Hand-over after the visit to the finishing-line integrator

They fit out small door and furniture factories that still spray by hand. They want an automatic reciprocating panel spraying machine for flat wood panels, which pass straight through it. They would take 40 a year at up to €90,000 each, so our works cost should stay under €55,000.

**Work**
- Panels up to 1300 mm wide (the width of their lines), 3 to 80 mm thick and from 350 mm long. Up to 60 kg of panels is in the machine at once.
- Feed from 3 to 10 m/min, with 100 g/m² of wet solvent lacquer on the top and both long edges in one pass.
- Undersides must stay clean. Lacquer that misses the panels and lands on whatever carries them must come back unthinned for reuse.
- An eight-hour shift without refilling any cleaning liquid. The end-of-shift clean must not mean crawling under the machine.

**Site**
- The conveyors before and after stand 4.3 m apart, with their tops at 900 mm.
- The machine must come in whole through a gate 2.8 m wide and 3.0 m high. The riggers lift 3.5 t. Across the line there is 4.2 m of floor.
- Supplies: 400 V three-phase on a 32 A socket, 9 kW connected load, and air at 6 bar through G1/2. The site's own exhaust fan draws 8000 m³/h through a 450 mm duct near the floor.
- Solvent vapour is present, so equipment must suit the explosive zone it stands in.
- A 100 kg fitter must be able to kneel inside.

**Our side**
We have sheet-metal, welding, machining and paint shops and an assembly hall. Outside firms cast, mould, extrude, forge, grind, harden and plate for us, and make glass, rubber parts and circuit boards.

The designer's answer:

**What the brief fixes**

At 10 m/min a 1300 mm panel passes at 13 m²/min and takes 1.3 kg of lacquer a minute. If half misses, the guns need 2.6 kg/min, about 2.4 l/min. The hard cases are the carriage turning at full speed, the fitter kneeling at a filter's edge, and fitting a 4.3 m line gap through a 2.8 m gate.

**Decisions**

1. **A washable belt carries the panels.** Paper would use 10 m/min × 480 min = 4800 m a shift and take the lacquer with it. A 1560 mm antistatic belt leaves 130 mm beside the widest panel to catch overspray. It slides on a stainless bed between 160 mm lagged drums, 2116 mm apart. Stretching it 0.4 % takes about 9 mm of drum movement; the take-up gives 20 mm each way. Two pneumatic guiders hold it on track.

2. **Two racks fold up against the cabin.** Rigid extensions would make the machine 4.2 m long, too much for the gate. Each rack swings about its drum's axis, so round belts from the drum's journal drive its seven rollers in any position. The rollers are 140 mm apart, so a panel over 280 mm always lies on two. Lowered, each lug bears under the frame with (400 + 540 Nm) / (2 × 0.112 m) = 4.2 kN, from the rack's weight and 600 N of panel near its tip. The lugs are 8 mm steel.

3. **One beam above the filter ceiling carries both gun arms.** Inside the cabin, rails and servo would stand in paint mist and need zone 1 equipment. A second beam with its own carriage would need another servo, gearbox and pair of rails, which the price rules out. The beam is 100 × 100 × 10 mm aluminium with a size 25 rail on each side. Hangers pass through slots closed by brushes, and a trough catches grease.

4. **Eight guns, tilted 20° to alternate sides, reach both long edges.** They sweep 880 mm each way. Turning takes 125 mm, and the tilted jets land 105 mm off, so 880 − 125 − 105 = 650 mm each side is coated at full speed. At 2.5 m/s a pass takes 0.80 s, in which a panel at 10 m/min advances 134 mm. Near an edge the passes come in pairs, with up to 235 mm of feed between pairs, so a gun's 200 mm spray fan relies on the other guns to fill in there. The guns adjust 100 mm in height, for 77 mm of thickness range.

5. **Carriage and arms are aluminium because the servo demands it.** Turning an estimated 62 kg needs 62 × 2.5² / (2 × 0.125) = 1550 N. Averaged over the cycle that is 1550 × √(0.20/0.80) ≈ 775 N, before friction. The 7 Nm servo, 10:1 gearbox and 50-tooth pulley give 836 N continuously and 2500 N at peak. A steel carriage plate would add nearly 10 kg and raise the average to about 900 N, too much.

6. **The belt is cleaned in two stages, on a trolley.** Under the outfeed end, a first chromed roller turns against the belt. One blade takes its lacquer off; another wipes it as it rises from the solvent, so the lacquer leaves unthinned. A second roller washes, and an acetal blade wipes the belt dry. A 30-litre tank feeds the bath and takes back its overflow. The trolley draws out 760 mm under the raised rack, which brings the inner wash roller 15 mm clear of it. At 630 mm this roller's axis would come only 5 mm past the cabin's end, and drum and rack would keep it from being lifted straight out. The runways reach 122 mm past the cabin's end, no further than the trolley's grip.

7. **Fans sit on top.** Each is 0.48 m across, so one on each side would widen the machine from 3.80 to 4.6 m. Two fans of 3500 m³/h, which their inverter holds to 5500 m³/h in all, push air down through 4.0 m² of ceiling mats at 0.38 m/s. Filter beds on both sides of the belt lead it to the exhaust. The draught switch trips at 7000 m³/h, which is 90 Pa. About 700 of that comes from the trolley's bay, so the cabin still gives up 6300, more than the fans supply, and mist stays in. With the fans at full speed, clogged filters could let mist out before the switch trips, so the inverter's limit must be locked at 5500 m³/h.

8. **Four corner towers are frame and cabinets in one.** Folded 3 mm posts with 8 mm bases carry the cabin on eight feet, 3000 × 9.81 / 8 = 3.7 kN each. One infeed tower holds switchgear, the other the paint supply; an outfeed tower holds the belt drive.

9. **The sills are 4 mm steel.** With 1000 N over 200 mm at the edge of the filter bed and a 130 mm lever, about 200 + 2 × 130 = 460 mm of sheet shares it, and the stress is 130,000 / (460 × 4² / 6) = 106 N/mm². In 2 mm it would be about 420 N/mm², beyond yield. Alone, the sill would also twist between its end screws and drop about 15 mm at its edge. A 40 × 40 × 3 mm tube, welded along its web and to both its ends, holds the twist to 65,000 × 896 / (80,000 × 152,000) = 0.005 rad, or 0.6 mm at the edge. On the inner side the exhaust wall's 2 mm edge alone would reach about 220 N/mm². A like tube welded under it spreads the 42 Nm along the wall, where the stress is 42,000 / (1790 × 2² / 6) = 35 N/mm².

10. **The price rules out tooling.** A €30,000 press tool would add €750 to each of a year's 40 machines. Sheet is laser-cut and folded instead. One inverter serves both fans and another both wash rollers.

**Drives: need against supply**

- Belt: washing and panels ask about 1 kN × 0.081 m = 81 Nm; the gearmotor gives 560 Nm. A smaller one may do once drag is measured.
- Wash rollers: 350 N × 0.5 × 0.06 m ≈ 10 Nm, plus about 7 Nm from two blades; each gearmotor gives 60 Nm.
- Wash lift: two 63 mm cylinders at 5 bar give 2 × 3117 mm² × 0.5 N/mm² = 3.1 kN. An estimated 0.7 kN reaches the belt after weight and friction.
- Doors: two 16 kg weights balance each.

**Making**

- Laser and folding: posts, end headers and sills in S235; covers and side headers in DC01; ducts in galvanised sheet; paint tray, bath and tank in 304, left bare because solvent lifts paint.
- Sawn sections: conveyor members, trolley frame, tubes at the gratings' edges and beam. Both rail seats are milled in one set-up so that they line up.
- Milled: carriage plate and gun clamps.
- Turned: journals, hubs, round-belt pulleys and wheels. Wash rollers are ground and chromed after welding.
- Bought: glass, belts, guns, pumps, fans, gearmotors, servo, rails, bearings, filters and switchgear.

**Cables and hoses**

- Power and signals run up the towers and under the floor.
- Paint, gun air and an earth lead reach the carriage through an energy chain above the ceiling.
- Trolley leads hang in a loop long enough for it to be drawn out.

**Assembly**

1. Weld the conveyor frame; fit drums and belt.
2. Build the racks over the drum journals, then push the towers on.
3. Fit exhaust, end walls, sides and ceiling rails.
4. Build the reciprocator on a bench, lower it in and shim its ends.
5. Add energy chain, arms, doors, fans and roof.
6. Fit rack pivots, switchgear, paint supply and belt drive; roll in the trolley.
7. Wire and pipe, close the covers and test the stop circuit.

For service, ceiling panels come down to open the way to the servo and grease nipples, and the doors rise 600 mm.

**Check against the brief**

- Width 1300 mm: not shown yet. At 2.5 m/s with the guns at mid-height the sum gives just 650 mm each side, with nothing to spare for a panel off centre, and it rests on the estimated 62 kg. A longer sweep has to be worked out, with its end switches and the room before the buffers.
- Thickness 3 to 80 mm: met; the entry is 90 mm high.
- Length from 350 mm: met; 280 mm is the limit on the racks.
- 60 kg of panels: met by the belt drive; the racks, at 4.2 kN a lug, are to be load-tested.
- Feed 3 to 10 m/min: met; 11.9 m/min at 50 Hz, slower by inverter.
- 100 g/m² on top and long edges: to be tested; the pump gives 4 l/min.
- Clean undersides, unthinned lacquer, eight hours on one fill: to be tested.
- End-of-shift clean: met; the trolley draws out 760 mm, and both wash rollers can be lifted straight out.
- Line gap 4.3 m, height 900 mm: met; 4.20 m with racks down, tops at 900 mm.
- Gate: met; 2.54 m long folded, 2.60 m high.
- Floor width 4.2 m: met; 3.80 m over the skids.
- Mass 3.5 t: met by estimate, 3.0 t; to be weighed.
- 400 V, 32 A, 9 kW: to be measured. Motors and 24 V supply are rated 8.8 kW in all and would draw about 10 kW if all ran at full load, but the belt and wash drives need far less than their rating.
- Air and exhaust connections: met, G1/2 and 450 mm.
- Explosive zones: electrical units that stand in vapour are chosen for zone 1 or 2; the whole machine is still to be assessed.
- Kneeling fitter: to be load-tested; by the sums, 106 N/mm² in the sill and 35 N/mm² in the exhaust wall, each with its tube.
- Price and works cost: not costed. Untooled sheet, one beam and shared inverters serve them, but parts and hours have yet to be added up against the €55,000.

**Weak spots still open**

- The servo has little continuous reserve at 2.5 m/s: 836 N against an estimated 775 N, before friction. The carriage's mass and friction must be measured before release; if the average then tops 836 N, a larger servo is needed.
- If power fails as the carriage overruns an end switch at full speed, the brake needs 96 mm of the 190 mm before the buffers, so it must close within 37 ms. Its maker has to confirm that time; a slower one calls for a stronger brake or more room before the buffers.
- Racks have no spring; two people lift an estimated 210 N each, and a rack that is let go falls. A safe descent is missed so far. Gas springs must carry most of each rack's 400 Nm and be damped as they are pushed in, so that it sinks slowly if let go; their force and anchorage have to be worked out.

To the buyer: the model that follows doesn't have the racks' gas springs yet. They hold up its release, as they keep people from harm.

design.py (build123d, millimetres) builds the pieces and their assembly, and ends with product, the parts list, where each made piece names the folder of its shop programs. Its other words: bodies: what moves as one, the first standing still; joins: how the copies of a body hold; joints: a tree, each at 0 in the pose drawn; stops: copies that meet at the end of a range; couples: gears, screws, belts and cables; cables: drawn only; order: each copy with the way it comes from, and how far; show: about six seconds of the product at work; bends: pressed aside as the other moves; carries: the load of its use; yearly: how many are made in a year; spec: the ratings, loads, sizes and flows of such a product; drives: what moves each axis; tools: tool points with their payload. Part 1 of 6:

FILE: design.py
"""Through-feed reciprocating panel sprayer: cabin, belt, two folding racks, gun carriage, washing trolley and fans.

Panels travel toward -x. The machine is the same after half a turn about z, so cabin pieces are drawn
at the +x, +y corner from the machine's datum; racks, fans, guns and bought units have origins of their own.
"""

import math
from collections import defaultdict
from contextlib import contextmanager
from typing import NamedTuple

from build123d import *


# ---------------------------------------------------------------- sizes
# Cabin: distances from the middle, heights from the floor
END, CAB = 1140, 900  # end face; outside of the end wall
SIDE, GAP = 1820, 970  # side face; half the opening between the towers
TIER, TOP = 2075, 2600
SKIN, POST_T, CAP_T, SKID_T = 2, 3, 8, 8
POST_Z = (SKID_T, TIER - CAP_T)
IN_CAB, IN_GAP = CAB + POST_T, GAP + POST_T  # inside faces of the posts
TOWER_Y, COVER_HALF, SEAM = 1390, 364, 3
STRIP_HALF, STRIP_Y = 30, (TOWER_Y - 350, TOWER_Y + 350)
BASE_Z, FOOT_X, FOOT_Y = (58, 66), 965, (TOWER_Y - 290, TOWER_Y + 290)
DUCT_HOLE, DUCT_HOLE_D = (1020, 1250), 90  # cable way through tower base and cap
PLATE_X, PLATE_Z, STOP_Z = 1018, (1175, 1685), 1300
SUPPLY_X, SUPPLY_Z = 1030, (1275, 1375, 1475, 1575)  # air, power, main switch, desk socket
BOND_AT, TOWER_BOND_Z, STUD_HOLE = (1066, 1625), 1750, 6  # earth studs of supply plate and towers
VENT, VENT_Y, VENT_Z = 125, 1600, (160, 1900)
LAMP_Y, LAMP_Z, LAMP = 1340, 1480, (480, 160)
END_HEADER_Z, SIDE_HEADER_Z, TRIM_H = 1870, 1880, 30
SILL_Z, PANEL_Z, RETURN, KICK = (790, 925), 75, 24, 20
SILL_T = 4  # the sill bears the gratings and a fitter on them
EDGE_TUBE, EDGE_TUBE_T = 40, 3  # square tubes that stiffen sills and exhaust walls under the gratings
BEARER_Y, BEARER_Z = (1650, 1715), 1845
SLOT_Z, WINDOW_HALF, WINDOW_Z = 990, 915, (1075, 1745)
SCANNER_Y, SCANNER_Z, SCANNER_SLOT = 650, SLOT_Z + 25, 10  # the middle screw locates the bar, and the outer ones pass through slots
PANE_HALF, PANE_Z, PANE_X = WINDOW_HALF + 20, (WINDOW_Z[0] - 20, WINDOW_Z[1] + 20), (CAB + 2, CAB + 7)
SET_BACK = 6  # of the upper tier
HOOD_X, HOOD_Y = END - SET_BACK, (GAP + SET_BACK, SIDE - SET_BACK)
DECK_Z, BAY_X, ROOF_Z = TIER + 3, 990, 2580
INTAKE_Y, INTAKE_Z = (345, 940), (2125, 2500)
BOX_HALF, BOX_Z, BOX_X, KNOB_Y, KNOB_Z = 325, (2085, 2515), 1090, 295, 2300
BOARD, BOARD_HOLES, BOARD_AT = (100, 70), (90, 60), (140, 2380)
VALVE_PLUGS, CONTROL_PLUG = [(20 * k - 30, 26) for k in range(4)], (0, -26)  # on the board
FAN_X, FAN_Z, FAN_FEET = 730, 2310, 100
DECK_BEARER_X = 350  # over the tow arm and the energy chain
# Doors
GLASS_Y, GLASS_T, DOOR_HALF, DOOR_Z = 1775, 6, 878, (1750, 1850)
DOOR_LIFT, PULL_Z, GUIDE_W = 600, 990, 20
SHEAVE_Z, SHEAVE_R, WEIGHT_Z, WEIGHT_L = 2535, 50, 1950, 720  # two weights of 16 kg balance a door
GLASS_Z, BEDDING, BITE = (SILL_Z[1] + 6, DOOR_Z[0] + 28), 2, 14
GLASS_HALF, GLASS_HOLE, LINER_T = 889, 10, 6  # rail and shoe meet the guides 3 before the glass's edge could meet its liner
GUIDE_SPAN = (SILL_Z[1] + 5, POST_Z[1])
HATCH_Y, HATCH_Z, HINGE_T = (1160, 1640), (290, 1320), 8  # door of the paint tower
DOOR_SWITCH_AT = (690, GLASS_Y - 31)  # 3 from the door's shoe
HANDLE_PITCH, WHEEL_W, AXLE_D = 117, 20, 16
# Air: ceiling and filter beds
CEILING_X, CEILING_L, MAT_T = (240, 875), 1660, 20
CEILING_Z, CEILING_W = (BEARER_Z - 60, BEARER_Z), 40
FLOOR_Z, BED_Y, BED_L, BED_DEPTH = 50, (1015, 1685), 895, 70
DUCT_HALF, DUCT_Z, SPIGOT_D, SPIGOT_L = 280, (110, 660), 450, 800
PITOT_X, BAFFLE_X, BAFFLE_Z = 600, (450, 700), 1935
# Conveyor
BELT_Z, BELT_T, BELT_HALF = 900, 2, 780
DRUM_D, DRUM_WALL, DRUM_HALF, DRUM_X = 160, 5, 786, 1058
SHELL_D, CROWN = 150, 0.5  # the steel under the lagging; how much the lagging falls toward its ends
DRUM_BORE, SEAT_STOCK, SHRINK = SHELL_D - 2 * DRUM_WALL, 0.6, 0.08  # the tubes' ends are ground out, and shrunk on the inner hubs
DRUM_Z = BELT_Z - BELT_T - DRUM_D / 2
RETURN_Z = DRUM_Z - DRUM_D / 2 - BELT_T  # underside of the lower run
JOURNAL_D, HUB_BORE, HUB_T, HUB_LIP, JOURNAL_Y, JOURNAL_L = 40, 45, 15, 4, 630, (250, 540)
KEY_Y, KEY = 1085, (12, 8, 100)  # DIN 6885 A
FRAME_Y, FRAME_Z = (808, 818), (730, BELT_Z - BELT_T - SKIN)
MEMBER, MEMBER_X, END_MEMBER_X = (40, 60, 3), (-780, -450, -40, 40, 450, 780), 935
FLANGE_PITCH, TAKE_UP, SQUARING = 102, 20, 4  # UCF 208 bearing units; how far the infeed and the outfeed drum move each way
END_PLATE_T, FELT_T, GUIDER_X = 10, 10, 600
GEAR_Y, GEAR_FOOT, ARM_T = (1005, 1165), 118, 10
ANCHOR_Y, BUSH_AT, BUSH_D, BUSH_L = (IN_GAP, IN_GAP + 12), (1045, 590), 40, 26
# Racks: x runs along the rack from the drum's axis, z is up when it is lowered
FOLD, PUSH = 85, 0.4  # folded, it leans on its latches; pushed in by this angle, it frees them
RAIL_X, RAIL_Y, RAIL_Z = (68, 1038), (860, 935), (-52, 105)
ROLLER_D, ROLLER_HALF, STUB_D = 70, 853, 12
ROLLER_X = [139 + 140 * k for k in range(7)]
ROLLER_Z = DRUM_D / 2 + BELT_T - ROLLER_D / 2
BAR, BAR_X = 40, (145, 772)
SPACER_AT, LUG_POST_AT = [(340, -20), (490, 85), (560, 5), (910, 5), (1015, -20)], [(210, 5), (210, 85)]
LUG_T, LUG_X, PIVOT_D = 8, 230, 94
RACK_PLAY, PIVOT_TIP = 1.5, 5  # between each lug and its pivot's shoulder; how far the pivot reaches through the lug
PIVOT_BORE = JOURNAL_D + 2 * TAKE_UP + 2  # the journal passes through
DOUBLER_Y, PIVOT_HOLE = (IN_GAP, IN_GAP + 6), PIVOT_D + 10.4
CORD_D, CORD_PULLEY, PULLEY_Y, GROOVES = 4, 44, 875, (7, 17)
DRUM_PULLEY = 103  # gives the rollers the belt's speed
LATCH_Y, LATCH_Z, LATCH_X, LATCH_T, LATCH_PIN = 997, 1400, 23.5, 6, 16
LATCH_PIN_D, STOP_THROW = 6, 3
# Reciprocator
STROKE, BEAM, BEAM_HALF, BEAM_Z = 1090, 100, 1360, 1975
CHEEK_X = (BEAM / 2, BEAM / 2 + 10)
SEAT_X, SEAT_Z = BEAM / 2 - 1, (BEAM_Z - 11.5, BEAM_Z + 14.5)  # milled seats; the rails lie on their lower shoulders
TRACK_HALF, TRACK_PITCH, BLOCK_X = 1215, 60, SEAT_X + 36  # size 25 profile rail
BLOCK_Y, SADDLE_HALF = 60, 120  # two blocks on each rail
DRIVE_Y, DRIVE_Z, TEETH, TOOTH_PITCH, TIMING_W = 1500, 1960, 50, 10, 50  # AT10
PITCH_R = TEETH * TOOTH_PITCH / math.tau
TIP_R, TOOTH_H, BACK_T, RATIO = PITCH_R - 0.93, 2.5, 2, 10
CARRIAGE_FORCE = 7000 * RATIO * 0.95 / PITCH_R  # newtons from the servo's 7 Nm
CARRIAGE_Z, CARRIAGE_HALF, BUFFER = (1897, 1917), 125, 30
HANGER_X, ARM_Z, ARM_X, ARM_HALF = 200, (1520, 1545), 480, 25
ROD_D, GUN_BAR_D, GUN_BAR_Z, GUN_SET = 25, 16, 1290, 50
GUN_X, GUN_TILT, STEM_Y = (-142.5, -72.5, 72.5, 142.5), 20, 35
# At 2.5 m/s the carriage turns in 125 (1550 N for 62 kg, with hoses and the drive's inertia); the tilted guns hit 105 to each side, so all are at full speed over 1300.
# Behind an overtravel switch lie 190 to the buffers: the servo stops the carriage in 105, and its brake, if the power fails, in 170.
SWEEP, OVERTRAVEL = 880, 900
SWITCH_Y = (-OVERTRAVEL - SADDLE_HALF, 0, OVERTRAVEL + SADDLE_HALF)
CHAIN_X, CHAIN_Z, CHAIN_R = 320, (1905, 2035), 65
CHAIN_W, CHAIN_H, CHAIN_END_Y, CHAIN_LEG = 100, 36, 55, 150
CHAIN_FLARE = 6  # the tray guides the lower run, and its tall wall leans away from the chain's moving end
LOOP_Y = CHAIN_END_Y + STROKE / 2 + CHAIN_LEG + 40
# Washing trolley, drawn at the +x end and turned round
PULL_OUT, LIFT, LIFT_SPARE = 760, 30, 10  # the cylinders have stroke left when the rollers meet the belt
CHASSIS_X, CHASSIS_Y, CHASSIS_Z = (330, 1150), (892, 932), (120, 220)
RUNWAY_X, RUNWAY_H, RUNWAY_T, SLIPPER_X = (300, END + 122), (118, 202), 5, (410, 480)
LIFT_SWITCH_AT, TROLLEY_SWITCH_AT = (1115, 537), (365, GAP - 16)
EYE_Y, GRIP_Y, GRIP_X, GRIP_Z = (-880, -290, 290, 880), (-860, 135), 1270, 135
GRIP_ENDS, GRIP_R = (GRIP_Y[0] - 8, GRIP_Y[1] + 13), (13, 15)
WHEEL_D, REAR_WHEEL, FRONT_WHEEL_X, LEG_Y = 70, (370, 158), 1100, (760, 770)
AXLE_BOSS_D = 22
TRAY_X, TRAY_Z, TRAY_HALF = (1020, 1150), (275, 375), 790
CHUTE = ((880, 535), (1035, 420))
WASH_D, WASH_BORE, WASH_HALF, WASH_X, WASH_JOURNAL = 119, 110, 785, (795, 515), 25  # ground from 120 tube
WASH_Z = RETURN_Z - WASH_D / 2
LIFT_X, LIFT_Y, LIFT_Z, PILLOW_H, PILLOW_Y = 650, (798, 804), 385, 36.5, 826
BATH_X, BATH_Z, BATH_HALF = (375, 860), (604, 659), 795  # holds 17 litres
BATH_BEARER, BATH_BEARER_X, BATH_TONGUE = 30, (BATH_X[0] + 20, BATH_X[1] - 20), 15
LEVEL_Z, WIPER_X = WASH_Z - WASH_D / 2 + 14, 430
OVERFLOW_AT, FEED_AT, OVERFLOW_D, PIPE_D, PIPE_Z = (690, -250), (690, -750), 40, 25, BATH_Z[0] - 60
DRAIN_AT = (790, 200)
CYLINDER_Y, WORM_Y = 710, (850, 922)  # the cylinders stand close under the lift's sides, so that their guides stay square
TANK_X, TANK_Z, TANK_HALF = (740, 980), (123, 310), 350
RETURN_AT, FLOAT_AT, TAP_Z = (790, OVERFLOW_AT[1]), (900, 0), TANK_Z[0] + 19
LID_WAYS = {"Return grommet": (RETURN_AT, 48), "Drain grommet": (DRAIN_AT, 24)}  # the hoses slide in them with the lift
SHELF_BOND, TANK_BOND, BATH_BOND, TRAY_BOND = (500, 148), (300, 285), (600, 649), (700, 345)  # y and z of earth studs
# Equipment plates in the infeed towers
BOARD_X, BOARD_Y, BOARD_Z = IN_CAB + SKIN + 15, (1090, 1640), (250, 1350)

S235, S355, DC01, GALVANISED = "mild steel S235", "structural steel S355", "steel DC01", "galvanised steel DX51D"
STAINLESS, ALUMINIUM, ACETAL, FREE_CUTTING = "stainless steel 304", "aluminium 6061-T6", "acetal (POM)", "free-cutting steel 11SMnPb30"
WHITE, GREY, DARK, ZINC = "#ececec paint", "#92948e paint", "#3a3a3c paint", "zinc steel"

# ---------------------------------------------------------------- features
PX, PY, PZ = Vector(1, 0, 0), Vector(0, 1, 0), Vector(0, 0, 1)
HERE, TURNED = Location(), Rot(0, 0, 180)
CUT = Mode.SUBTRACT
PITCH = {3: 0.5, 4: 0.7, 5: 0.8, 6: 1, 8: 1.25, 10: 1.5, 12: 1.75, 16: 2}
WASHERS = {6: (6.4, 12, 1.6), 10: (10.5, 20, 2), 12: (13, 24, 2.5)}  # bore, across, thick
CLINCH_NUTS = {5: (6.4, 8.7, 2), 6: (8.7, 11, 4)}  # hole, across, high
WELD_NUTS = {8: (11, 14, 6.5), 10: (13, 17, 8)}  # DIN 929: hole, across flats, high
RIVET_NUTS = {5: (7, 12), 6: (9, 14), 8: (11, 16)}  # hole, long
WASHER_T = WASHERS[6][2]
CLEARANCE = {3: 3.4, 4: 4.5, 5: 5.5, 6: 6.6, 8: 9, 10: 11, 12: 13.5}  # ISO 273 medium
COARSE, LONG_ROW = {5: 5.8, 6: 7}, 1000  # ISO 273 coarse, for rows of small screws that are longer than this


def pm(half, middle=0):
    return (middle - half, middle + half)


def mid(span):
    return sum(span) / 2


def plane(axis, at):
    """Square to the axis. Its coordinates are (y, z) for X, (x, z) for Y and (x, y) for Z."""
    return {"X": Plane.YZ.offset(at), "Y": Plane.XZ.offset(-at), "Z": Plane.XY.offset(at)}[axis]


def outline(points):
    """A face through corners (u, v), or (u, v, radius) where they are rounded."""
    spots, corners = [Vector(*p[:2]) for p in points], []
    for k, p in enumerate(points):
        if len(p) == 2:
            corners.append([spots[k]])
            continue
        a, b = ((spots[(k + step) % len(spots)] - spots[k]).normalized() for step in (-1, 1))
        half = math.acos(a.dot(b)) / 2
        reach, rise = p[2] / math.tan(half), p[2] / math.sin(half) - p[2]
        corners.append([spots[k] + a * reach, spots[k] + (a + b).normalized() * rise, spots[k] + b * reach])
    edges = []
    for corner, following in zip(corners, corners[1:] + corners[:1]):
        if len(corner) == 3:
            edges.append(Edge.make_three_point_arc(*corner))
        if (following[0] - corner[-1]).length > 1e-6:
            edges.append(Edge.make_line(corner[-1], following[0]))
    return Face(Wire(edges))


def oblong(us, vs, r=0):
    return [(u, v, r) if r else (u, v) for u, v in ((us[0], vs[0]), (us[1], vs[0]), (us[1], vs[1]), (us[0], vs[1]))]


def prism(axis, span, *outlines, mode=Mode.ADD):
    """Outlines extruded along the axis over the span."""
    faces = [plane(axis, span[0]) * outline(points) for points in outlines]
    extrude(faces, amount=span[1] - span[0], dir={"X": PX, "Y": PY, "Z": PZ}[axis], mode=mode)


def block(xs, ys, zs, mode=Mode.ADD):
    prism("Z", zs, oblong(xs, ys), mode=mode)


def rounds(axis, span, d, points=((0, 0),), mode=Mode.ADD):
    """Round bars along the axis; with mode=CUT, bores."""
    on = plane(axis, mid(span))
    with Locations(*[on.location * Pos(*p) for p in points]):
        Cylinder(d / 2, abs(span[1] - span[0]), mode=mode)


def bores(axis, span, d, points=((0, 0),)):
    rounds(axis, span, d, points, CUT)


def turned(profile, axis="Z", mode=Mode.ADD):
    """A profile of (radius, place along the axis), revolved."""
    on = Plane(origin=(0, 0, 0), x_dir=PY if axis == "X" else PX, z_dir={"X": -PZ, "Y": PZ, "Z": -PY}[axis])
    revolve(on * outline(profile), {"X": Axis.X, "Y": Axis.Y, "Z": Axis.Z}[axis], mode=mode)


def box_tube(axis, span, us, vs, wall):
    prism(axis, span, oblong(us, vs, 1.5 * wall))
    prism(axis, span, oblong((us[0] + wall, us[1] - wall), (vs[0] + wall, vs[1] - wall), 0.5 * wall), mode=CUT)


def bend_radius(t):
    return t if t <= 3 else 1.25 * t if t <= 5 else 1.5 * t


def folded(axis, span, t, path):
    """Sheet of thickness t folded along a path, which is the outer face at the first bend."""
    spots = [Vector(*p) for p in path]
    ways = [(b - a).normalized() for a, b in zip(spots, spots[1:])]
    turns = [math.copysign(1, a.cross(b).Z) for a, b in zip(ways, ways[1:])]
    normals = [PZ.cross(way) * turns[0] for way in ways]
    near, far = [path[0]], [tuple(spots[0] + normals[0] * t)[:2]]
    for spot, a, b, turn in zip(spots[1:], normals, normals[1:], turns):
        inner = spot + (a + b) * (t / (1 + a.dot(b)))
        near.append((spot.X, spot.Y, bend_radius(t) + t * (turn == turns[0])))
        far.append((inner.X, inner.Y, bend_radius(t) + t * (turn != turns[0])))
    prism(axis, span, [*near, path[-1], tuple(spots[-1] + normals[-1] * t)[:2], *far[::-1]])


def pan(face, at, t, spans, flanges, closed=None):
    """A panel whose outer face looks along face ("+Y") and lies at that place. spans: its size on the other
    two axes; flanges: their depths, low end first, 0 for none. Those of the closed axis run into the corners."""
    normal, inward = face[1], -1 if face[0] == "+" else 1
    relief = bend_radius(t) + 2 * t
    for axis, other in (tuple(spans), tuple(spans)[::-1]):
        (low, high), depths = spans[axis], flanges[axis]
        path = [(low, at + inward * depths[0])] * bool(depths[0]) + [(low, at), (high, at)] + [(high, at + inward * depths[1])] * bool(depths[1])
        width = [edge + way * relief * bool(depth) for edge, way, depth in zip(spans[other], (1, -1), flanges[other])]
        folded(other, width, t, [p if axis < normal else p[::-1] for p in path])
        for edge, way, depth in zip(spans[axis], (1, -1), depths):
            if axis == closed and depth:
                wing = {axis: (edge, edge + way * t), other: spans[other], normal: (at + inward * relief, at + inward * depth)}
                block(*(wing[name] for name in "XYZ"))


class Screws(NamedTuple):
    """Like screws; each spot is the place under the head and the way the head looks."""

    kind: str
    d: int
    length: int
    spots: list


def screws(size, way, xs, ys, zs):
    """A grid of screws such as "Cap M6x20"; each of xs, ys and zs is one place or several."""
    kind, thread = size.split(" M")
    xs, ys, zs = (v if isinstance(v, (tuple, list)) else (v,) for v in (xs, ys, zs))
    return Screws(kind, *map(int, thread.split("x")), [(Vector(x, y, z), way) for x in xs for y in ys for z in zs])


def reflected(row, x=1, y=1):
    return row._replace(spots=[tuple(Vector(x * v.X, y * v.Y, v.Z) for v in spot) for spot in row.spots])


def together(*rows):
    return rows[0]._replace(spots=[spot for row in rows for spot in row.spots])


def across(row):
    return together(row, reflected(row, y=-1))


def along(row):
    return together(row, reflected(row, x=-1))


def moved(row, at):
    return row._replace(spots=[((at * Pos(p)).position, (at * Pos(p + way)).position - (at * Pos(p)).position) for p, way in row.spots])


def at_x(row, x):
    """The screws that stand at this x, for a cross member that is drawn at x = 0."""
    return row._replace(spots=[(p - PX * x, way) for p, way in row.spots if p.X == x])


def holes(row, d, depth):
    with Locations(*[Plane(p, z_dir=way) for p, way in row.spots]):
        Cylinder(d / 2, depth, align=(Align.CENTER, Align.CENTER, Align.MAX), mode=CUT)


def clearance(row):
    length = max((a - b).length for a, _ in row.spots for b, _ in row.spots)
    return (CLEARANCE | COARSE if round(length) > LONG_ROW else CLEARANCE)[row.d]


def clear(*rows):
    """Clearance holes for the screws."""
    for row in rows:
        holes(row, clearance(row), row.length)


def tap(*rows):
    """Tapped holes, four pitches deeper than the screws reach."""
    for row in rows:
        holes(row, row.d, row.length + 4 * PITCH[row.d])


def clinch(name):
    """Holes for the clinch or weld nuts of this sheet."""
    for row, _ in CLINCHED[name]:
        holes(row, (CLINCH_NUTS | WELD_NUTS)[row.d][0], row.length)


def rivet(name):
    """Holes for the rivet nuts of this tube."""
    for row, grip in RIVETED[name]:
        holes(row, RIVET_NUTS[row.d][0], grip + 6)


def threads(row, grip, depth=None):
    """The tapped holes of a bought part, which begin at grip under the heads."""
    end = grip + depth if depth else row.length + 2 * PITCH[row.d]
    return [{"male": False, "d": row.d, "pitch": PITCH[row.d], "from": tuple(p - way * grip), "to": tuple(p - way * end)} for p, way in row.spots]


def stud(d, start, end):
    return [{"male": True, "d": d, "pitch": PITCH[d], "from": start, "to": end}]


PIECES = {}


def title(function):
    return function.__name__[5:].replace("_", " ").capitalize()


def made(material, finish=None, **words):
    """Lists a piece that the shop makes."""

    def listed(function):
        PIECES[title(function)] = {"folder": function.__name__[5:], "material": material, "finish": finish or material, **words}
        return function

    return listed


def bought(article, finish=None, grams=None, **words):
    """Lists a standard part or a unit that is sold as such."""

    def listed(function):
        PIECES[title(function)] = {"bought": article, **{k: v for k, v in dict(finish=finish, grams=grams, **words).items() if v}}
        return function

    return listed


def other_hand(part):
    with BuildPart() as piece:
        add(mirror(part, Plane.XZ, mode=Mode.PRIVATE))
    return piece.part


# ---------------------------------------------------------------- screw rows of the cabin, at the +x, +y corner
SKID_BOLTS = screws("Hex M12x25", PZ, 1095, FOOT_Y, BASE_Z[1])
COVER_SCREWS = screws("Button M6x10", PX, END - 1, STRIP_Y, (145, 1068, 1988))
PLATE_SCREWS = screws("Button M6x10", PY, pm(80, PLATE_X), SIDE + SKIN, (1197, 1452, 1655))
INLET_SCREWS = screws("Button M5x10", PY, pm(28, SUPPLY_X), SIDE + SKIN + 4, pm(28))
LAMP_SCREWS = screws("Button M5x10", PX, IN_CAB + SKIN + 4, pm(LAMP[0] / 2 + 18, LAMP_Y), pm(60, LAMP_Z))
END_HEADER_BOLTS = screws("Hex M10x16", PY, (1000, 1090), IN_GAP, (1915, 2025))
MEMBER_BOLTS = screws("Cap M10x16", PY, END_MEMBER_X, IN_GAP, pm(13, FRAME_Z[1] - MEMBER[1] / 2))
BEARER_BOLTS = screws("Cap M8x16", PX, IN_CAB, 1690, (1890, 1960, 2030))
SIDE_HEADER_SCREWS = screws("Button M5x10", PX, IN_CAB, SIDE - 15, (1915, 2040))
PANEL_SCREWS = screws("Button M5x10", PX, IN_CAB, SIDE - 15, (130, 430, 730))
SILL_SCREWS = screws("Button M6x12", PX, IN_CAB, 1785, (825, 890))
FLOOR_SCREWS = screws("Button M5x10", PX, IN_CAB, (1690, 1750), FLOOR_Z + 35)
FLOOR_LAP_SCREWS = screws("Button M5x10", PZ, (-600, 0, 600), GAP + 62, FLOOR_Z + SKIN)
EXHAUST_SCREWS = screws("Button M6x10", -PX, CAB - SKIN, GAP + 22, (130, 500, 870))
END_WALL_SCREWS = screws("Button M6x10", -PX, CAB - SKIN, GAP + 22, (1020, 1380, 1740, 2030))
SCANNER_SCREWS = screws("Button M6x10", -PX, CAB - SKIN, (-SCANNER_Y, 0, SCANNER_Y), SCANNER_Z)
GUIDE_Z = (1000, 1350, 1700, 2000)
GUIDE_SCREWS = screws("Button M6x16", PX, IN_CAB, GLASS_Y - 28.5, GUIDE_Z)
BEAD_SCREWS = screws("Button M6x16", PX, IN_CAB, GLASS_Y + 11.5, (*pm(498.5, mid(GUIDE_SPAN)), *pm(120, mid(GUIDE_SPAN))))
WEIGHT_GUIDE_SCREWS = screws("Button M5x10", PX, IN_CAB + SKIN, 1714, (300, 700, 1300, 1780))
WINDOW_SCREWS = screws("Button M5x10", -PX, CAB - SKIN, [440 * k for k in range(-2, 3)], (PANE_Z[0] - 10, PANE_Z[1] + 10))
BAFFLE_SCREWS = screws("Button M5x10", PZ, (BAFFLE_X[0] - 19, BAFFLE_X[1] + 19), pm(200), DECK_Z)
SHEAVE_FOOT_SCREWS = screws("Cap M8x16", PZ, (925, 965), 1728, TIER + 5)
HOOD_SCREWS = screws("Button M5x16", -PZ, HOOD_X - 20, pm(270, mid(HOOD_Y)), POST_Z[1])
SIDE_DECK_SCREWS = screws("Button M6x12", PZ, (-700, -250, 250, 700), 1690, TIER + SKIN)
DECK_EDGE_SCREWS = screws("Button M6x10", PY, (150, 500, 850), HOOD_Y[0] + SKIN, TIER + 25)
BAY_FOOT_SCREWS = screws("Button M6x12", PZ, BAY_X - 18, (-800, -400, 400, 800), DECK_Z + SKIN)
ROOF_EDGE_SCREWS = screws("Button M5x10", PY, (150, 500, 850), HOOD_Y[0] + SKIN, ROOF_Z - 13)
ROOF_BAY_SCREWS = screws("Button M5x10", PZ, BAY_X - 18, (-600, 0, 600), ROOF_Z)
ROOF_SIDE_SCREWS = screws("Button M5x10", PZ, (-750, -250, 250, 750), HOOD_Y[0] + 20, TOP)
BOX_SCREWS = screws("Button M5x10", PX, BAY_X + SKIN, pm(270), (BOX_Z[0] + 45, BOX_Z[1] - 45))
BOX_POST_SCREWS = screws("Button M6x16", -PX, BAY_X, pm(KNOB_Y), KNOB_Z)
VALVE_SCREWS = screws("Button M5x10", PX, BAY_X + SKIN + 4, pm(75, -100), 2250)
CEILING_BOLTS = screws("Cap M8x16", -PZ, CEILING_X, 1690, BEARER_Z - 3)
CEILING_SCREWS = screws("Button M5x16", -PZ, CEILING_X, pm(700, CEILING_L / 2 + 1), CEILING_Z[0] - SKIN)
SHIM_T = 2
HEAD_Y = BEARER_Y[0] - SHIM_T - 10
HEAD_BOLTS = screws("Cap M8x25", -PY, pm(90), HEAD_Y, (1900, 2025))
PIVOT_SCREWS = screws("Cap M6x16", PY, pm(44, DRUM_X), DOUBLER_Y[1] + 8, pm(44, DRUM_Z))
TORQUE_X, TORQUE_Z, TORQUE_PLATE_T = 982, (535, 580), 4
TORQUE_BOLTS = screws("Hex M10x20", -PY, TORQUE_X, GAP - TORQUE_PLATE_T, TORQUE_Z)
LATCH_BOLT = screws("Cap M8x45", PX, END + LATCH_X + LATCH_T + 2.6, LATCH_Y, LATCH_Z)
RACK_AT = Pos(DRUM_X, 0, DRUM_Z) * Rot(0, -FOLD, 0)
RACK_STOP = (RACK_AT * Rot(0, -PUSH, 0) * Pos(900, 0, RAIL_Z[1] + 15)).position
RACK_STOP_SCREW = screws("Cap M6x65", -PY, RACK_STOP.X, GAP - 55 - WASHER_T, RACK_STOP.Z + STOP_THROW)
FENDER_X, FENDER_Z, FENDER_T = (1030, 1110), 665, 20
FENDER_SCREWS = screws("Button M6x30", -PY, FENDER_X, GAP - FENDER_T - WASHER_T, FENDER_Z)
RUNWAY_Z = pm(22, mid(RUNWAY_H))
RUNWAY_POST_SCREWS = screws("Button M6x12", -PY, (1020, 1110), GAP - RUNWAY_T, RUNWAY_Z)
RUNWAY_WALL_SCREWS = screws("Button M6x12", -PY, (320, 420, 720), GAP - RUNWAY_T, RUNWAY_Z)
LIFT_SWITCH_SCREWS = screws("Button M5x30", -PY, LIFT_SWITCH_AT[0], GAP - 25, pm(16, LIFT_SWITCH_AT[1]))
TROLLEY_SWITCH_SCREWS = screws("Cap M5x30", PZ, pm(12, TROLLEY_SWITCH_AT[0]), TROLLEY_SWITCH_AT[1], RUNWAY_H[1] + 25)
DOOR_SWITCH_SCREWS = screws("Cap M5x35", PZ, pm(12, DOOR_SWITCH_AT[0]), DOOR_SWITCH_AT[1], SILL_Z[1] + 25)
STANDOFF_SCREWS = screws("Button M6x10", PX, BOARD_X + 3, pm(250, mid(BOARD_Y)), (BOARD_Z[0] + 30, BOARD_Z[1] - 30))
CHAIN_TRAY_SCREWS = screws("Button M5x10", PZ, CHAIN_X + 75, (100, 450, 800), DECK_Z)
FAN_AT = Pos(FAN_X, 0, FAN_Z)
SCROLL_SCREWS = screws("Button M6x12", PZ, (-240, -90), pm(148), DECK_Z - FAN_Z + 4)
PEDESTAL_SCREWS = screws("Button M6x12", PZ, pm(134), (210, 350), DECK_Z - FAN_Z + 4)
FAN_FOOT_BOLTS = screws("Hex M10x25", PZ, 80, pm(70, 273), 12 - FAN_FEET)  # IEC frame 100
# Sheets that are too thin to tap: their screws, and how far under the heads the nuts sit; from M8 on they are welded
CLINCHED = {
    "Outer post": [(PLATE_SCREWS, 5), (WEIGHT_GUIDE_SCREWS, 5)],
    "Inner post": [(EXHAUST_SCREWS, 5), (END_WALL_SCREWS, 5), (RACK_STOP_SCREW, 58 + WASHER_T), (FENDER_SCREWS, FENDER_T + WASHER_T + POST_T), (RUNWAY_POST_SCREWS, 8), (LIFT_SWITCH_SCREWS, 28)],
    "End header": [(BAY_FOOT_SCREWS, 8)],
    "Side bearer": [(along(BEARER_BOLTS), 7), (SIDE_DECK_SCREWS, 6), (along(CEILING_BOLTS), 7), (HEAD_BOLTS, 14 + SHIM_T)],
    "Sill": [(along(SILL_SCREWS), POST_T + SILL_T), (DOOR_SWITCH_SCREWS, 25 + SILL_T)],
    "Fan deck": [(across(DECK_EDGE_SCREWS), 5), (moved(SCROLL_SCREWS, FAN_AT), 7), (moved(PEDESTAL_SCREWS, FAN_AT), 7)],
    "Fan pedestal": [(along(FAN_FOOT_BOLTS), 16)],
    "Tower wall": [(LAMP_SCREWS, 6)],
    "Supply plate": [(moved(INLET_SCREWS, Pos(0, 0, z)), 6) for z in SUPPLY_Z],
    "Side header": [(along(SIDE_HEADER_SCREWS), 5)],
    "Side panel": [(along(PANEL_SCREWS), 5)],
    "Top corner": [(HOOD_SCREWS, CAP_T + SKIN)],
    "Side deck": [(ROOF_SIDE_SCREWS, 4)],
    "Bay wall": [(ROOF_BAY_SCREWS, 4), (BOX_SCREWS, 4)],
    "Bay roof": [(across(ROOF_EDGE_SCREWS), 4)],
    "Valve box": [(VALVE_SCREWS, 6)],
    "Exhaust wall": [(FLOOR_LAP_SCREWS, 4), (along(RUNWAY_WALL_SCREWS), 7)],
    "Exhaust floor": [(along(FLOOR_SCREWS), 5)],
    "Chain tray": [(CHAIN_TRAY_SCREWS, 5)],
    "Fan baffle": [(BAFFLE_SCREWS, 5)],
}
# Tubes that are too thin to tap: their screws, and how far under the heads the rivet nuts begin
RIVETED = {"Ceiling rail": [(across(at_x(CEILING_SCREWS, CEILING_X[0])), SKIN)]}
# Cable ways
PARTITION_WAYS = [(-300, 2200), (300, 2200)]
DECK_WAYS = [(-372, 1290), (372, 1290)]
CHAIN_WAY = (450, -300)
BOX_WAYS = [(-200, 2150), (200, 2150)]
POST_WAYS = [(960, 470), (945, 1015)]
SWITCH_WAY = (1695, 965)


# ---------------------------------------------------------------- towers
@made(S235, "#f2d200 paint")
def make_skid():
    with BuildPart() as piece:
        near, far = pm(455, TOWER_Y)
        folded("X", (1050, END + 32), SKID_T, [(near - 55, 46), (near, 0), (far, 0), (far + 55, 46)])
        for y, way in ((near, -1), (far, 1)):  # lashing eyes
            with Locations(Pos(1111, y, 0) * Rot(way * math.degrees(math.atan2(46, 55)), 0, 0) * Pos(0, way * 44, 0)):
                Cylinder(11, 3 * SKID_T, mode=CUT)
    return piece.part


@made(S235, "#f2d200 paint")
def make_skid_boss():
    with BuildPart() as piece:
        turned(oblong((SKID_BOLTS.d / 2, 15), (SKID_T, BASE_Z[0])))
    return piece.part


@made(S235, WHITE)
def make_outer_post():
    with BuildPart() as piece:
        folded("Z", POST_Z, POST_T, [(END, TOWER_Y + COVER_HALF + SEAM), (END, SIDE), (CAB, SIDE), (CAB, 1640)])
        prism("Y", (SIDE - POST_T, SIDE), oblong(pm(62, PLATE_X), (PLATE_Z[0] + 40, PLATE_Z[1] - 45), 8), mode=CUT)
        clear(BEARER_BOLTS, SIDE_HEADER_SCREWS, PANEL_SCREWS, SILL_SCREWS, FLOOR_SCREWS, GUIDE_SCREWS, BEAD_SCREWS)
        clinch("Outer post")
        bores("X", (CAB, IN_CAB), 14, [SWITCH_WAY])
    return piece.part


@made(S235, WHITE)
def make_outer_post_left():
    return other_hand(make_outer_post())


@made(S235, WHITE)
def make_inner_post():
    with BuildPart() as piece:
        folded("Z", POST_Z, POST_T, [(END, TOWER_Y - COVER_HALF - SEAM), (END, GAP), (CAB, GAP), (CAB, GAP + 60)])
        bores("Y", (GAP, IN_GAP), PIVOT_HOLE, [(DRUM_X, DRUM_Z)])
        bores("Y", (GAP, IN_GAP), 10.5, [LIFT_SWITCH_AT])
        bores("Y", (GAP, IN_GAP), 40, POST_WAYS[:1])
        bores("Y", (GAP, IN_GAP), 12.3, POST_WAYS[1:])
        clear(END_HEADER_BOLTS, MEMBER_BOLTS, TORQUE_BOLTS, LATCH_BOLT, moved(PIVOT_SCREWS, Pos(0, -POST_T, 0)))
        clinch("Inner post")
    return piece.part


@made(S235, WHITE)
def make_inner_post_left():
    return other_hand(make_inner_post())


@made(S235, WHITE)
def make_pivot_doubler():  # spreads the rack's load in the post
    with BuildPart() as piece:
        prism("Y", DOUBLER_Y, oblong((DRUM_X - 93, END - 10), pm(100, DRUM_Z), 10))
        bores("Y", DOUBLER_Y, PIVOT_HOLE, [(DRUM_X, DRUM_Z)])
        tap(PIVOT_SCREWS)
    return piece.part


@made(S235, WHITE)
def make_tower_base():  # welded to the posts and along the wall, which takes the load of the feet
    with BuildPart() as piece:
        prism("Z", BASE_Z, oblong((IN_CAB, END - 7), (IN_GAP, SIDE - POST_T), 5))
        bores("Z", BASE_Z, 16, [(FOOT_X, y) for y in FOOT_Y])
        bores("Z", BASE_Z, DUCT_HOLE_D, [DUCT_HOLE])
        clear(SKID_BOLTS)
    return piece.part


@made(S235, WHITE)
def make_tower_cap():
    with BuildPart() as piece:
        zs = (POST_Z[1], TIER)
        prism("Z", zs, oblong((CAB, END), (GAP, SIDE), 2 * POST_T))
        bores("Z", zs, DUCT_HOLE_D, [DUCT_HOLE])
        bores("Z", zs, 7, [(CAB + SHEAVE_R, GLASS_Y)])  # guides the door rope
        clear(HOOD_SCREWS)
        tap(SHEAVE_FOOT_SCREWS)
    return piece.part


@made(DC01, WHITE)
def make_tower_wall():
    with BuildPart() as piece:
        xs = (IN_CAB, IN_CAB + SKIN)
        block(xs, pm(330, LAMP_Y), (BASE_Z[1], POST_Z[1] - 10))
        prism("X", xs, oblong(pm(LAMP[0] / 2, LAMP_Y), pm(LAMP[1] / 2, LAMP_Z), 10), mode=CUT)
        bores("X", xs, STUD_HOLE, [(LAMP_Y, TOWER_BOND_Z)])
        clinch("Tower wall")
    return piece.part


@made(S235, WHITE)
def make_cover_strip():
    with BuildPart() as piece:
        block((END - POST_T - 6, END - POST_T), pm(STRIP_HALF, STRIP_Y[0]), (BASE_Z[1] + 10, POST_Z[1] - 10))
        tap(COVER_SCREWS)
    return piece.part


@made(DC01, WHITE)
def make_tower_cover():
    with BuildPart() as piece:
        prism("X", (END - POST_T, END - 1), oblong(pm(COVER_HALF, TOWER_Y), (POST_Z[0] + 4, POST_Z[1] - 1), 2))
        clear(COVER_SCREWS)
    return piece.part


@made(DC01, WHITE)
def make_cabinet_cover():
    with BuildPart() as piece:
        add(make_tower_cover())
        prism("X", (END - POST_T, END), *[oblong(pm(VENT / 2, VENT_Y), pm(VENT / 2, z)) for z in VENT_Z], mode=CUT)
    return piece.part


COVER_X = (END - POST_T, END - 1)
HINGE_AT = [Pos(COVER_X[1] + HINGE_T, HATCH_Y[0] + 2, z) for z in pm(380, mid(HATCH_Z))]
HINGE_SCREWS = [screws("Button M5x8", -PX, -HINGE_T - SKIN, y, pm(15)) for y in pm(21)]  # fixed leaf, moving leaf
CATCH_SCREWS = screws("Button M5x10", PX, COVER_X[1], HATCH_Y[1] + 20, pm(10, mid(HATCH_Z)))
HATCH_HANDLE_AT = Pos(COVER_X[1], HATCH_Y[1] - 60, 1000) * Rot(0, 90, 0)
SHEET_HANDLE_SCREWS = screws("Cap M6x16", -PZ, pm(HANDLE_PITCH / 2), 0, -SKIN - WASHER_T)


@made(DC01, WHITE)
def make_fluid_cover():
    with BuildPart() as piece:
        add(make_tower_cover())
        prism("X", COVER_X, oblong(HATCH_Y, HATCH_Z, 3), mode=CUT)
        clear(CATCH_SCREWS, *[moved(HINGE_SCREWS[0], at) for at in HINGE_AT])
    return piece.part


@made(DC01, WHITE)
def make_fluid_door():  # opens on pump, regulators and gauges; its slots air the tower
    with BuildPart() as piece:
        ys, zs = (HATCH_Y[0] + 4, HATCH_Y[1] - 4), (HATCH_Z[0] + 4, HATCH_Z[1] - 4)
        pan("+X", COVER_X[1], SKIN, {"Y": ys, "Z": zs}, {"Y": (16, 0), "Z": (16, 16)})
        prism("X", COVER_X, *[oblong(pm(4, mid(ys) + 30 * k), pm(40, z), 4) for k in range(-5, 6) for z in (zs[0] + 90, zs[1] - 90)], mode=CUT)
        clear(moved(SHEET_HANDLE_SCREWS, HATCH_HANDLE_AT), *[moved(HINGE_SCREWS[1], at) for at in HINGE_AT])
    return piece.part


HINGE = "surface hinge 50 x 64, 180 degrees, M5 threads at the back"


def hinge_leaf(way, knuckles):
    """About the pin; way: the side that the leaf lies on."""
    block((-HINGE_T, 0), sorted((way * 9, way * 32)), pm(25))
    for span in knuckles:
        rounds("Z", span, 2 * HINGE_T - 1)
        block((0.5 - HINGE_T, 0), sorted((0, way * 9)), span)
    tap(HINGE_SCREWS[way > 0])


@bought(HINGE, "black paint", 60, threads=threads(HINGE_SCREWS[0], SKIN, HINGE_T))
def make_fixed_leaf():
    with BuildPart() as piece:
        hinge_leaf(-1, [(-25, -12), (12, 25)])
        rounds("Z", pm(12), 6)
    return piece.part


@bought(HINGE, "black paint", 50, threads=threads(HINGE_SCREWS[1], SKIN, HINGE_T))
def make_moving_leaf():
    with BuildPart() as piece:
        hinge_leaf(1, [pm(11.9)])
        bores("Z", pm(12), 6.1)
    return piece.part


@bought("magnetic door catch 40 N, M5 threads", "black plastic", 60, threads=threads(CATCH_SCREWS, SKIN))
def make_door_catch():
    with BuildPart() as piece:
        prism("X", (COVER_X[0] - 14, COVER_X[0]), oblong((HATCH_Y[1] - 25, HATCH_Y[1] + 32), pm(20, mid(HATCH_Z)), 4))
        tap(CATCH_SCREWS)
    return piece.part


def louvre(depth):
    """Snaps into the cover's cut-out."""
    with BuildPart() as piece:
        face = END - 1
        block((face - depth, face), pm(VENT / 2 - 0.2), pm(VENT / 2 - 0.2))
        prism("X", (face, face + 6), oblong(pm(VENT / 2 + 12), pm(VENT / 2 + 12), 5))
        block((face - SKIN - 2, face - SKIN), pm(VENT / 2 + 0.6), pm(10))  # barbs
        prism("X", (face - depth, face + 6), *[oblong(pm(VENT / 2 - 8), pm(3, 11 * (k - 4.5))) for k in range(10)], mode=CUT)
    return piece.part


@bought("cabinet filter fan 24 V 8 W, 100 m3/h, snap-in 125", "#cfd0cc plastic", 600, material="ABS")
def make_cabinet_fan():  # blows in, so that no vapour is drawn from the cabin
    return louvre(60)


@bought("cabinet outlet filter, snap-in 125", "#cfd0cc plastic", 150, material="ABS")
def make_cabinet_filter():
    return louvre(12)


@made(DC01, WHITE)
def make_post_plate():
    with BuildPart() as piece:
        prism("Y", (SIDE, SIDE + SKIN), oblong(pm(96, PLATE_X), PLATE_Z, 10))
        clear(PLATE_SCREWS)
    return piece.part


@made(DC01, WHITE)
def make_stop_plate():
    with BuildPart() as piece:
        add(make_post_plate())
        bores("Y", (SIDE, SIDE + SKIN), 22.3, [(PLATE_X, STOP_Z)])  # IEC 60947 mounting hole
    return piece.part


@made(DC01, WHITE)
def make_supply_plate():
    with BuildPart() as piece:
        add(make_post_plate())
        for z, d in zip(SUPPLY_Z, (22, 46, 46, 46)):
            bores("Y", (SIDE, SIDE + SKIN), d, [(SUPPLY_X, z)])
        bores("Y", (SIDE, SIDE + SKIN), STUD_HOLE, [BOND_AT])
        clinch("Supply plate")
    return piece.part


def panel_fitting(body_d, front):
    """A flange on the supply plate, with its body behind and this profile in front."""
    with BuildPart() as piece:
        y = SIDE + SKIN
        prism("Y", (y, y + 4), oblong(pm(36, SUPPLY_X), pm(36), 6))
        rounds("Y", (y - 45, y), body_d, [(SUPPLY_X, 0)])
        for span, d, mode in front:
            rounds("Y", (y + span[0], y + span[1]), d, [(SUPPLY_X, 0)], mode)
        clear(INLET_SCREWS)
    return piece.part


@bought("air inlet, bulkhead coupling G1/2", "brass", 260)
def make_air_inlet():
    return panel_fitting(21, [((4, 30), 27, Mode.ADD), ((10, 30), 20.96, CUT)])


@bought("appliance inlet IEC 60309, five poles, 400 V 32 A", "#b3202a plastic", 260)
def make_power_inlet():
    return panel_fitting(45, [((4, 55), 62, Mode.ADD), ((10, 55), 57, CUT)])


@bought("lockable main switch, three poles, 400 V 32 A", "#b3202a plastic", 220)
def make_main_switch():
    return panel_fitting(45, [((4, 14), 56, Mode.ADD), ((14, 34), 30, Mode.ADD)])


@bought("panel socket, 24 poles, 24 V, for the operator's desk and the exhaust fan's starter", "#8e9296 plastic", 180)
def make_desk_socket():
    return panel_fitting(45, [((4, 28), 48, Mode.ADD), ((12, 28), 40, CUT)])


@bought("emergency stop mushroom head, 22 mm", "#b3202a plastic", 45, threads=[{"male": True, "d": 22, "pitch": 1, "from": (0, -SKIN, 0), "to": (0, -20, 0)}])
def make_stop_button():
    with BuildPart() as piece:
        turned([(0, -20), (11, -20), (11, 0), (15, 0), (15, 12), (12, 12), (12, 20), (20, 22), (20, 37, 6), (0, 38)], "Y")
    return piece.part


@bought("contact block with ring nut, two sealed NC contacts 24 V 4 A, Ex nC IIC T4 for zone 2", "black plastic", 45, threads=[{"male": False, "d": 22, "pitch": 1, "from": (0, -SKIN, 0), "to": (0, -22, 0)}])
def make_stop_contacts():
    with BuildPart() as piece:
        turned([(11, -SKIN), (15, -SKIN), (15, -50), (0, -50), (0, -22), (11, -22)], "Y")
    return piece.part


@bought("levelling foot M16 x 110", ZINC, 420, threads=stud(16, (0, 0, 30), (0, 0, 120)))
def make_foot():
    with BuildPart() as piece:
        turned([(0, 0), (40, 0), (40, 6), (14, 18), (14, 30), (8, 30), (8, 120), (0, 120)])
    return piece.part


@bought("sealed LED cabin lamp 24 V 30 W, zone 2, with flange gasket", "#fffdf0 plastic", 2600)
def make_lamp():
    with BuildPart() as piece:
        x = IN_CAB + SKIN
        block((x, x + 4), pm(LAMP[0] / 2 + 30, LAMP_Y), pm(LAMP[1] / 2 + 15, LAMP_Z))
        prism("X", (x, x + 40), oblong(pm(LAMP[0] / 2, LAMP_Y), pm(LAMP[1] / 2, LAMP_Z), 12))
        clear(LAMP_SCREWS)
    return piece.part


# ---------------------------------------------------------------- ends and sides
@made(S235, WHITE)
def make_end_header():
    with BuildPart() as piece:
        folded("Y", pm(GAP), POST_T, [(END - 150, END_HEADER_Z), (END, END_HEADER_Z), (END, TIER), (END - 185, TIER)])
        clinch("End header")
    return piece.part


@made(S235, WHITE)
def make_header_end():
    with BuildPart() as piece:
        prism("Y", (GAP - END_PLATE_T, GAP), oblong((END - 155, END - POST_T), (END_HEADER_Z + POST_T, TIER - POST_T), 5))
        tap(END_HEADER_BOLTS)
    return piece.part


@made(STAINLESS)
def make_end_wall():
    with BuildPart() as piece:
        xs = (CAB - SKIN, CAB)
        block(xs, pm(GAP + 36), (SLOT_Z, TIER - 2))
        prism("X", xs, oblong(pm(WINDOW_HALF), WINDOW_Z, 20), mode=CUT)
        clear(across(END_WALL_SCREWS), SCANNER_SCREWS, WINDOW_SCREWS)
        with BuildSketch(plane("X", xs[0])):
            with Locations(*[(y, SCANNER_Z) for y in pm(SCANNER_Y)]):
                SlotOverall(SCANNER_SLOT, clearance(SCANNER_SCREWS))
        extrude(amount=SKIN, mode=CUT)
    return piece.part


@made("rubber EPDM", "black rubber")
def make_window_gasket():
    with BuildPart() as piece:
        prism("X", (CAB, PANE_X[0]), oblong(pm(PANE_HALF), PANE_Z, 10))
        prism("X", (CAB, PANE_X[0]), oblong(pm(WINDOW_HALF), WINDOW_Z, 20), mode=CUT)
    return piece.part

@bought("toughened glass 1870 x 710 x 5", "clear", 16600, material="glass")
def make_end_window():
    with BuildPart() as piece:
        prism("X", PANE_X, oblong(pm(PANE_HALF), PANE_Z, 10))
    return piece.part


BEAD_X = PANE_X[1] + BEDDING
WINDOW_STRIP = [(x, PANE_Z[0] + z) for x, z in ((CAB, -BEDDING), (BEAD_X, -BEDDING), (BEAD_X, BITE), (PANE_X[1], BITE), (PANE_X[1], 0), (CAB, 0))]
WINDOW_BEAD = [(x, PANE_Z[0] + z) for x, z in ((CAB, -19), (BEAD_X + 4, -19), (BEAD_X + 4, BITE), (BEAD_X, BITE), (BEAD_X, -BEDDING), (CAB, -BEDDING))]


@bought("self-adhesive glazing strip, angle 16 x 9 x 2, 1870 long", "black rubber", 100, material="rubber EPDM")
def make_window_strip():
    with BuildPart() as piece:
        prism("Y", pm(PANE_HALF), WINDOW_STRIP)
    return piece.part


@made("aluminium 6063-T6", "aluminium")
def make_window_bead():  # the pane stands on the lower one, and both hold it against its gasket
    with BuildPart() as piece:
        prism("Y", pm(PANE_HALF), WINDOW_BEAD)
        holes(WINDOW_SCREWS, WINDOW_SCREWS.d, 20)
    return piece.part


@bought("photocell scanner bar 1400 mm, 12 mm pitch, 24 V 8 W, zone 2", "aluminium", 3000, threads=threads(SCANNER_SCREWS, SKIN))
def make_scanner_bar():
    with BuildPart() as piece:
        prism("Y", pm(720), oblong((CAB, CAB + 50), (SLOT_Z + 5, SLOT_Z + 45), 4))
        block((CAB + 18, CAB + 32), pm(690), (SLOT_Z + 5, SLOT_Z + 8), CUT)  # lens strip
        tap(SCANNER_SCREWS)
    return piece.part


@made(S235, WHITE)
def make_side_bearer():
    with BuildPart() as piece:
        depth = (BEARER_Y[1] - BEARER_Y[0],) * 2
        pan("-Y", BEARER_Y[0], 4, {"X": pm(CAB), "Z": (BEARER_Z, TIER)}, {"X": depth, "Z": depth})
        clinch("Side bearer")
    return piece.part


@made(DC01, WHITE)
def make_side_header():
    with BuildPart() as piece:
        pan("+Y", SIDE, SKIN, {"X": pm(CAB), "Z": (SIDE_HEADER_Z, TIER - 1)}, {"X": (RETURN,) * 2, "Z": (RETURN,) * 2})
        clinch("Side header")
    return piece.part


@made(S235, WHITE)
def make_header_trim():
    with BuildPart() as piece:
        box_tube("X", pm(CAB - 1), (SIDE - 20, SIDE), (SIDE_HEADER_Z - TRIM_H, SIDE_HEADER_Z), 2)
    return piece.part


@made(S235, "#131c29 paint")
def make_sill():
    with BuildPart() as piece:
        pan("+Y", SIDE, SILL_T, {"X": pm(CAB), "Z": SILL_Z}, {"X": (55, 55), "Z": (RETURN, SIDE - BED_Y[1] - 3)})
        clinch("Sill")
    return piece.part


@made(S235, "#131c29 paint")
def make_sill_tube():  # welded along the web and to both ends, it keeps the sill from twisting
    with BuildPart() as piece:
        face, end, r = SIDE - SILL_T, CAB - SILL_T, bend_radius(SILL_T)
        box_tube("X", pm(end), (face - EDGE_TUBE, face), pm(EDGE_TUBE / 2, mid(SILL_Z)), EDGE_TUBE_T)
        for side in (-1, 1):  # room for the sill's bends
            block(pm(r / 2, side * (end - r / 2)), (face - r, face), SILL_Z, CUT)
    return piece.part


@made(DC01, WHITE)
def make_side_panel():
    with BuildPart() as piece:
        pan("+Y", SIDE, SKIN, {"X": pm(CAB), "Z": (PANEL_Z, SILL_Z[0] - 1)}, {"X": (RETURN,) * 2, "Z": (RETURN,) * 2})
        clinch("Side panel")
    return piece.part


@made(S235, WHITE)
def make_kick_strip():
    with BuildPart() as piece:
        face = SIDE - 2 * SKIN
        box_tube("X", pm(CAB - 8), (face - KICK, face), (PANEL_Z - KICK, PANEL_Z), 2)
    return piece.part


# ---------------------------------------------------------------- doors
DOOR_HANDLE_AT = Pos(0, GLASS_Y + GLASS_T / 2, PULL_Z) * Rot(-90, 0, 0)
HANDLE_SCREWS = screws("Cap M6x16", -PZ, pm(HANDLE_PITCH / 2), 0, -POST_T)
PULL_SCREWS = screws("Cap M6x20", -PZ, pm(HANDLE_PITCH / 2), 0, -GLASS_T - WASHER_T)
GLASS_BOLTS = screws("Button M5x30", -PY, (-750, -250, 250, 750), GLASS_Y - 18, GLASS_Z[1] - 20)
ROPE_X = CAB - SHEAVE_R
AXLE_BOLT = screws("Hex M10x40", PY, 0, WHEEL_W + 5, 0)
SHEAVE_AT = Pos(CAB, GLASS_Y - WHEEL_W / 2 - 0.5, SHEAVE_Z)
CLINCHED["Sheave bracket"] = [(moved(AXLE_BOLT, SHEAVE_AT), WHEEL_W + 10)]


@made("phenolic laminate", "#5a3d22 plastic")
def make_door_guide():
    with BuildPart() as piece:
        block((CAB - GUIDE_W, CAB), pm(25, GLASS_Y - 28.5), GUIDE_SPAN)
        holes(GUIDE_SCREWS, 6, GUIDE_W + POST_T)
    return piece.part


DOOR_BEAD = [(CAB - x, GLASS_Y + y) for x, y in ((0, -3.5), (0, 19.5), (GUIDE_W, 19.5), (GUIDE_W, 3.5), (LINER_T, 3.5), (LINER_T, -3.5))]


@made(ACETAL, "white plastic")
def make_door_bead():  # its lip lines the groove, so that the glass's edge never meets steel
    with BuildPart() as piece:
        prism("Z", GUIDE_SPAN, DOOR_BEAD)
        holes(BEAD_SCREWS, 6, GUIDE_W + POST_T)
    return piece.part


@bought("toughened grey glass 1778 x 847 x 6, six holes", "#3c4140 clear", 22600, material="glass")
def make_door_glass():
    with BuildPart() as piece:
        prism("Y", pm(GLASS_T / 2, GLASS_Y), oblong(pm(GLASS_HALF), GLASS_Z, 3))
        holes(moved(PULL_SCREWS, DOOR_HANDLE_AT), GLASS_HOLE, 10)
        holes(GLASS_BOLTS, GLASS_HOLE, GLASS_BOLTS.length)
    return piece.part


@bought("nylon spacer 5.3 x 9.5 x 10", "white plastic", 1, material="PA6")
def make_glass_bush():  # the pane hangs on four of them, bolted through the rail
    with BuildPart() as piece:
        turned(oblong((2.65, GLASS_HOLE / 2 - 0.25), pm(GLASS_T / 2 + BEDDING)), "Y")
    return piece.part


def glazing_slot(mouth, floor, room=BEDDING):
    """A slot for the glass, with room beside it for the rubber channel."""
    near, far = pm(GLASS_T / 2 + room, GLASS_Y)
    return [(near, mouth), (near, floor), (far, floor), (far, mouth)]


DOOR_RAIL = [(GLASS_Y - 18, DOOR_Z[0]), *glazing_slot(DOOR_Z[0], GLASS_Z[1] + BEDDING), (GLASS_Y + 12, DOOR_Z[0]), (GLASS_Y + 12, DOOR_Z[1]), (GLASS_Y - 18, DOOR_Z[1])]
DOOR_RAIL_VOID = oblong((GLASS_Y - 14, GLASS_Y + 8), (GLASS_Z[1] + 7, DOOR_Z[1] - 12))
DOOR_SHOE = [(GLASS_Y - 12, SILL_Z[1] + 20), *glazing_slot(SILL_Z[1] + 20, GLASS_Z[0] - BEDDING), (GLASS_Y + 12, SILL_Z[1] + 20), (GLASS_Y + 12, SILL_Z[1]), (GLASS_Y - 12, SILL_Z[1])]


@bought("glazing channel for 6 mm glass, 1756 long", "black rubber", 190, material="rubber EPDM")
def make_glazing_channel():
    with BuildPart() as piece:
        mouth = GLASS_Z[0] + BITE
        prism("X", pm(DOOR_HALF), glazing_slot(mouth, GLASS_Z[0] - BEDDING) + glazing_slot(mouth, GLASS_Z[0], 0)[::-1])
    return piece.part


@made("aluminium 6063-T6", "#c4c5c4 paint")
def make_door_rail():
    with BuildPart() as piece:
        prism("X", pm(DOOR_HALF), DOOR_RAIL)
        prism("X", pm(DOOR_HALF), DOOR_RAIL_VOID, mode=CUT)
        bores("Z", (DOOR_Z[1] - 12, DOOR_Z[1]), 8, [(x, GLASS_Y) for x in pm(ROPE_X)])
        holes(GLASS_BOLTS, CLEARANCE[GLASS_BOLTS.d], 18)
        tap(GLASS_BOLTS)
    return piece.part


@made("aluminium 6063-T6", "aluminium")
def make_door_shoe():
    with BuildPart() as piece:
        prism("X", pm(DOOR_HALF), DOOR_SHOE)
    return piece.part


@bought("bridge handle 117 mm, M6 inserts", "black plastic", 70, threads=threads(HANDLE_SCREWS, POST_T))
def make_handle():
    with BuildPart() as piece:
        outer, inner = HANDLE_PITCH / 2 + 9, HANDLE_PITCH / 2 - 9
        prism("Y", pm(11), [(-outer, 0), (-outer, 42, 20), (outer, 42, 20), (outer, 0), (inner, 0), (inner, 30, 10), (-inner, 30, 10), (-inner, 0)])
        tap(HANDLE_SCREWS)
    return piece.part


@bought("eye bolt DIN 580 M8", ZINC, 60, threads=stud(8, (0, 0, 0), (0, 0, -13)))
def make_rope_eye():
    with BuildPart() as piece:
        turned([(0, -13), (4, -13), (4, 0), (9, 0), (9, 6), (0, 6)])
        with Locations((0, 0, 19)):
            Torus(14, 4, rotation=(0, 90, 0))
    return piece.part


@made(S235, ZINC)
def make_sash_weight():
    with BuildPart() as piece:
        rounds("Z", (-WEIGHT_L, 0), 60)
        bores("Z", (-20, 0), 8)
    return piece.part


@made(GALVANISED)
def make_weight_guide():  # with the post's corner it makes a shaft, which keeps the weight from the wiring
    with BuildPart() as piece:
        x, y = CAB + SHEAVE_R + 36, GLASS_Y - 37
        folded("Z", (130, POST_Z[1] - 30), SKIN, [(IN_CAB, y - 34), (IN_CAB, y), (x, y), (x, SIDE - 8)])
        clear(WEIGHT_GUIDE_SCREWS)
    return piece.part


@made(GALVANISED)
def make_weight_guide_left():
    return other_hand(make_weight_guide())


@made(S235, WHITE)
def make_sheave_bracket():
    with BuildPart() as piece:
        y, stop = SHEAVE_AT.position.Y, DOOR_Z[1] + DOOR_LIFT
        folded("X", (CAB + 5, CAB + 85), 5, [(y - 55, TIER), (y, TIER), (y, SHEAVE_Z + 25)])
        prism("Y", (y - 5, y), [(CAB + 5, stop), (CAB - 40, stop), (CAB - 40, SHEAVE_Z + 25, 10), (CAB + 5, SHEAVE_Z + 25)])  # stops the door
        clear(SHEAVE_FOOT_SCREWS)
        clinch("Sheave bracket")
    return piece.part


@made(S235, WHITE)
def make_sheave_bracket_left():
    return other_hand(make_sheave_bracket())


@made(ACETAL, "black plastic")
def make_sheave():
    with BuildPart() as piece:
        rounds("Y", pm(WHEEL_W / 2), 2 * SHEAVE_R + 4)
        Torus(SHEAVE_R, 2, rotation=(90, 0, 0), mode=CUT)
        revolve(outline(oblong((SHEAVE_R, SHEAVE_R + 3), pm(2))), Axis.Y, mode=CUT)
        bores("Y", pm(WHEEL_W / 2), AXLE_D)
    return piece.part


@made(FREE_CUTTING, ZINC)
def make_axle_bush():
    with BuildPart() as piece:
        r = AXLE_D / 2 - 0.05
        turned([(5.25, 0), (r - 0.5, 0), (r, 0.5), (r, WHEEL_W + 1), (12.5, WHEEL_W + 1), (12.5, WHEEL_W + 5), (5.25, WHEEL_W + 5)], "Y")
    return piece.part
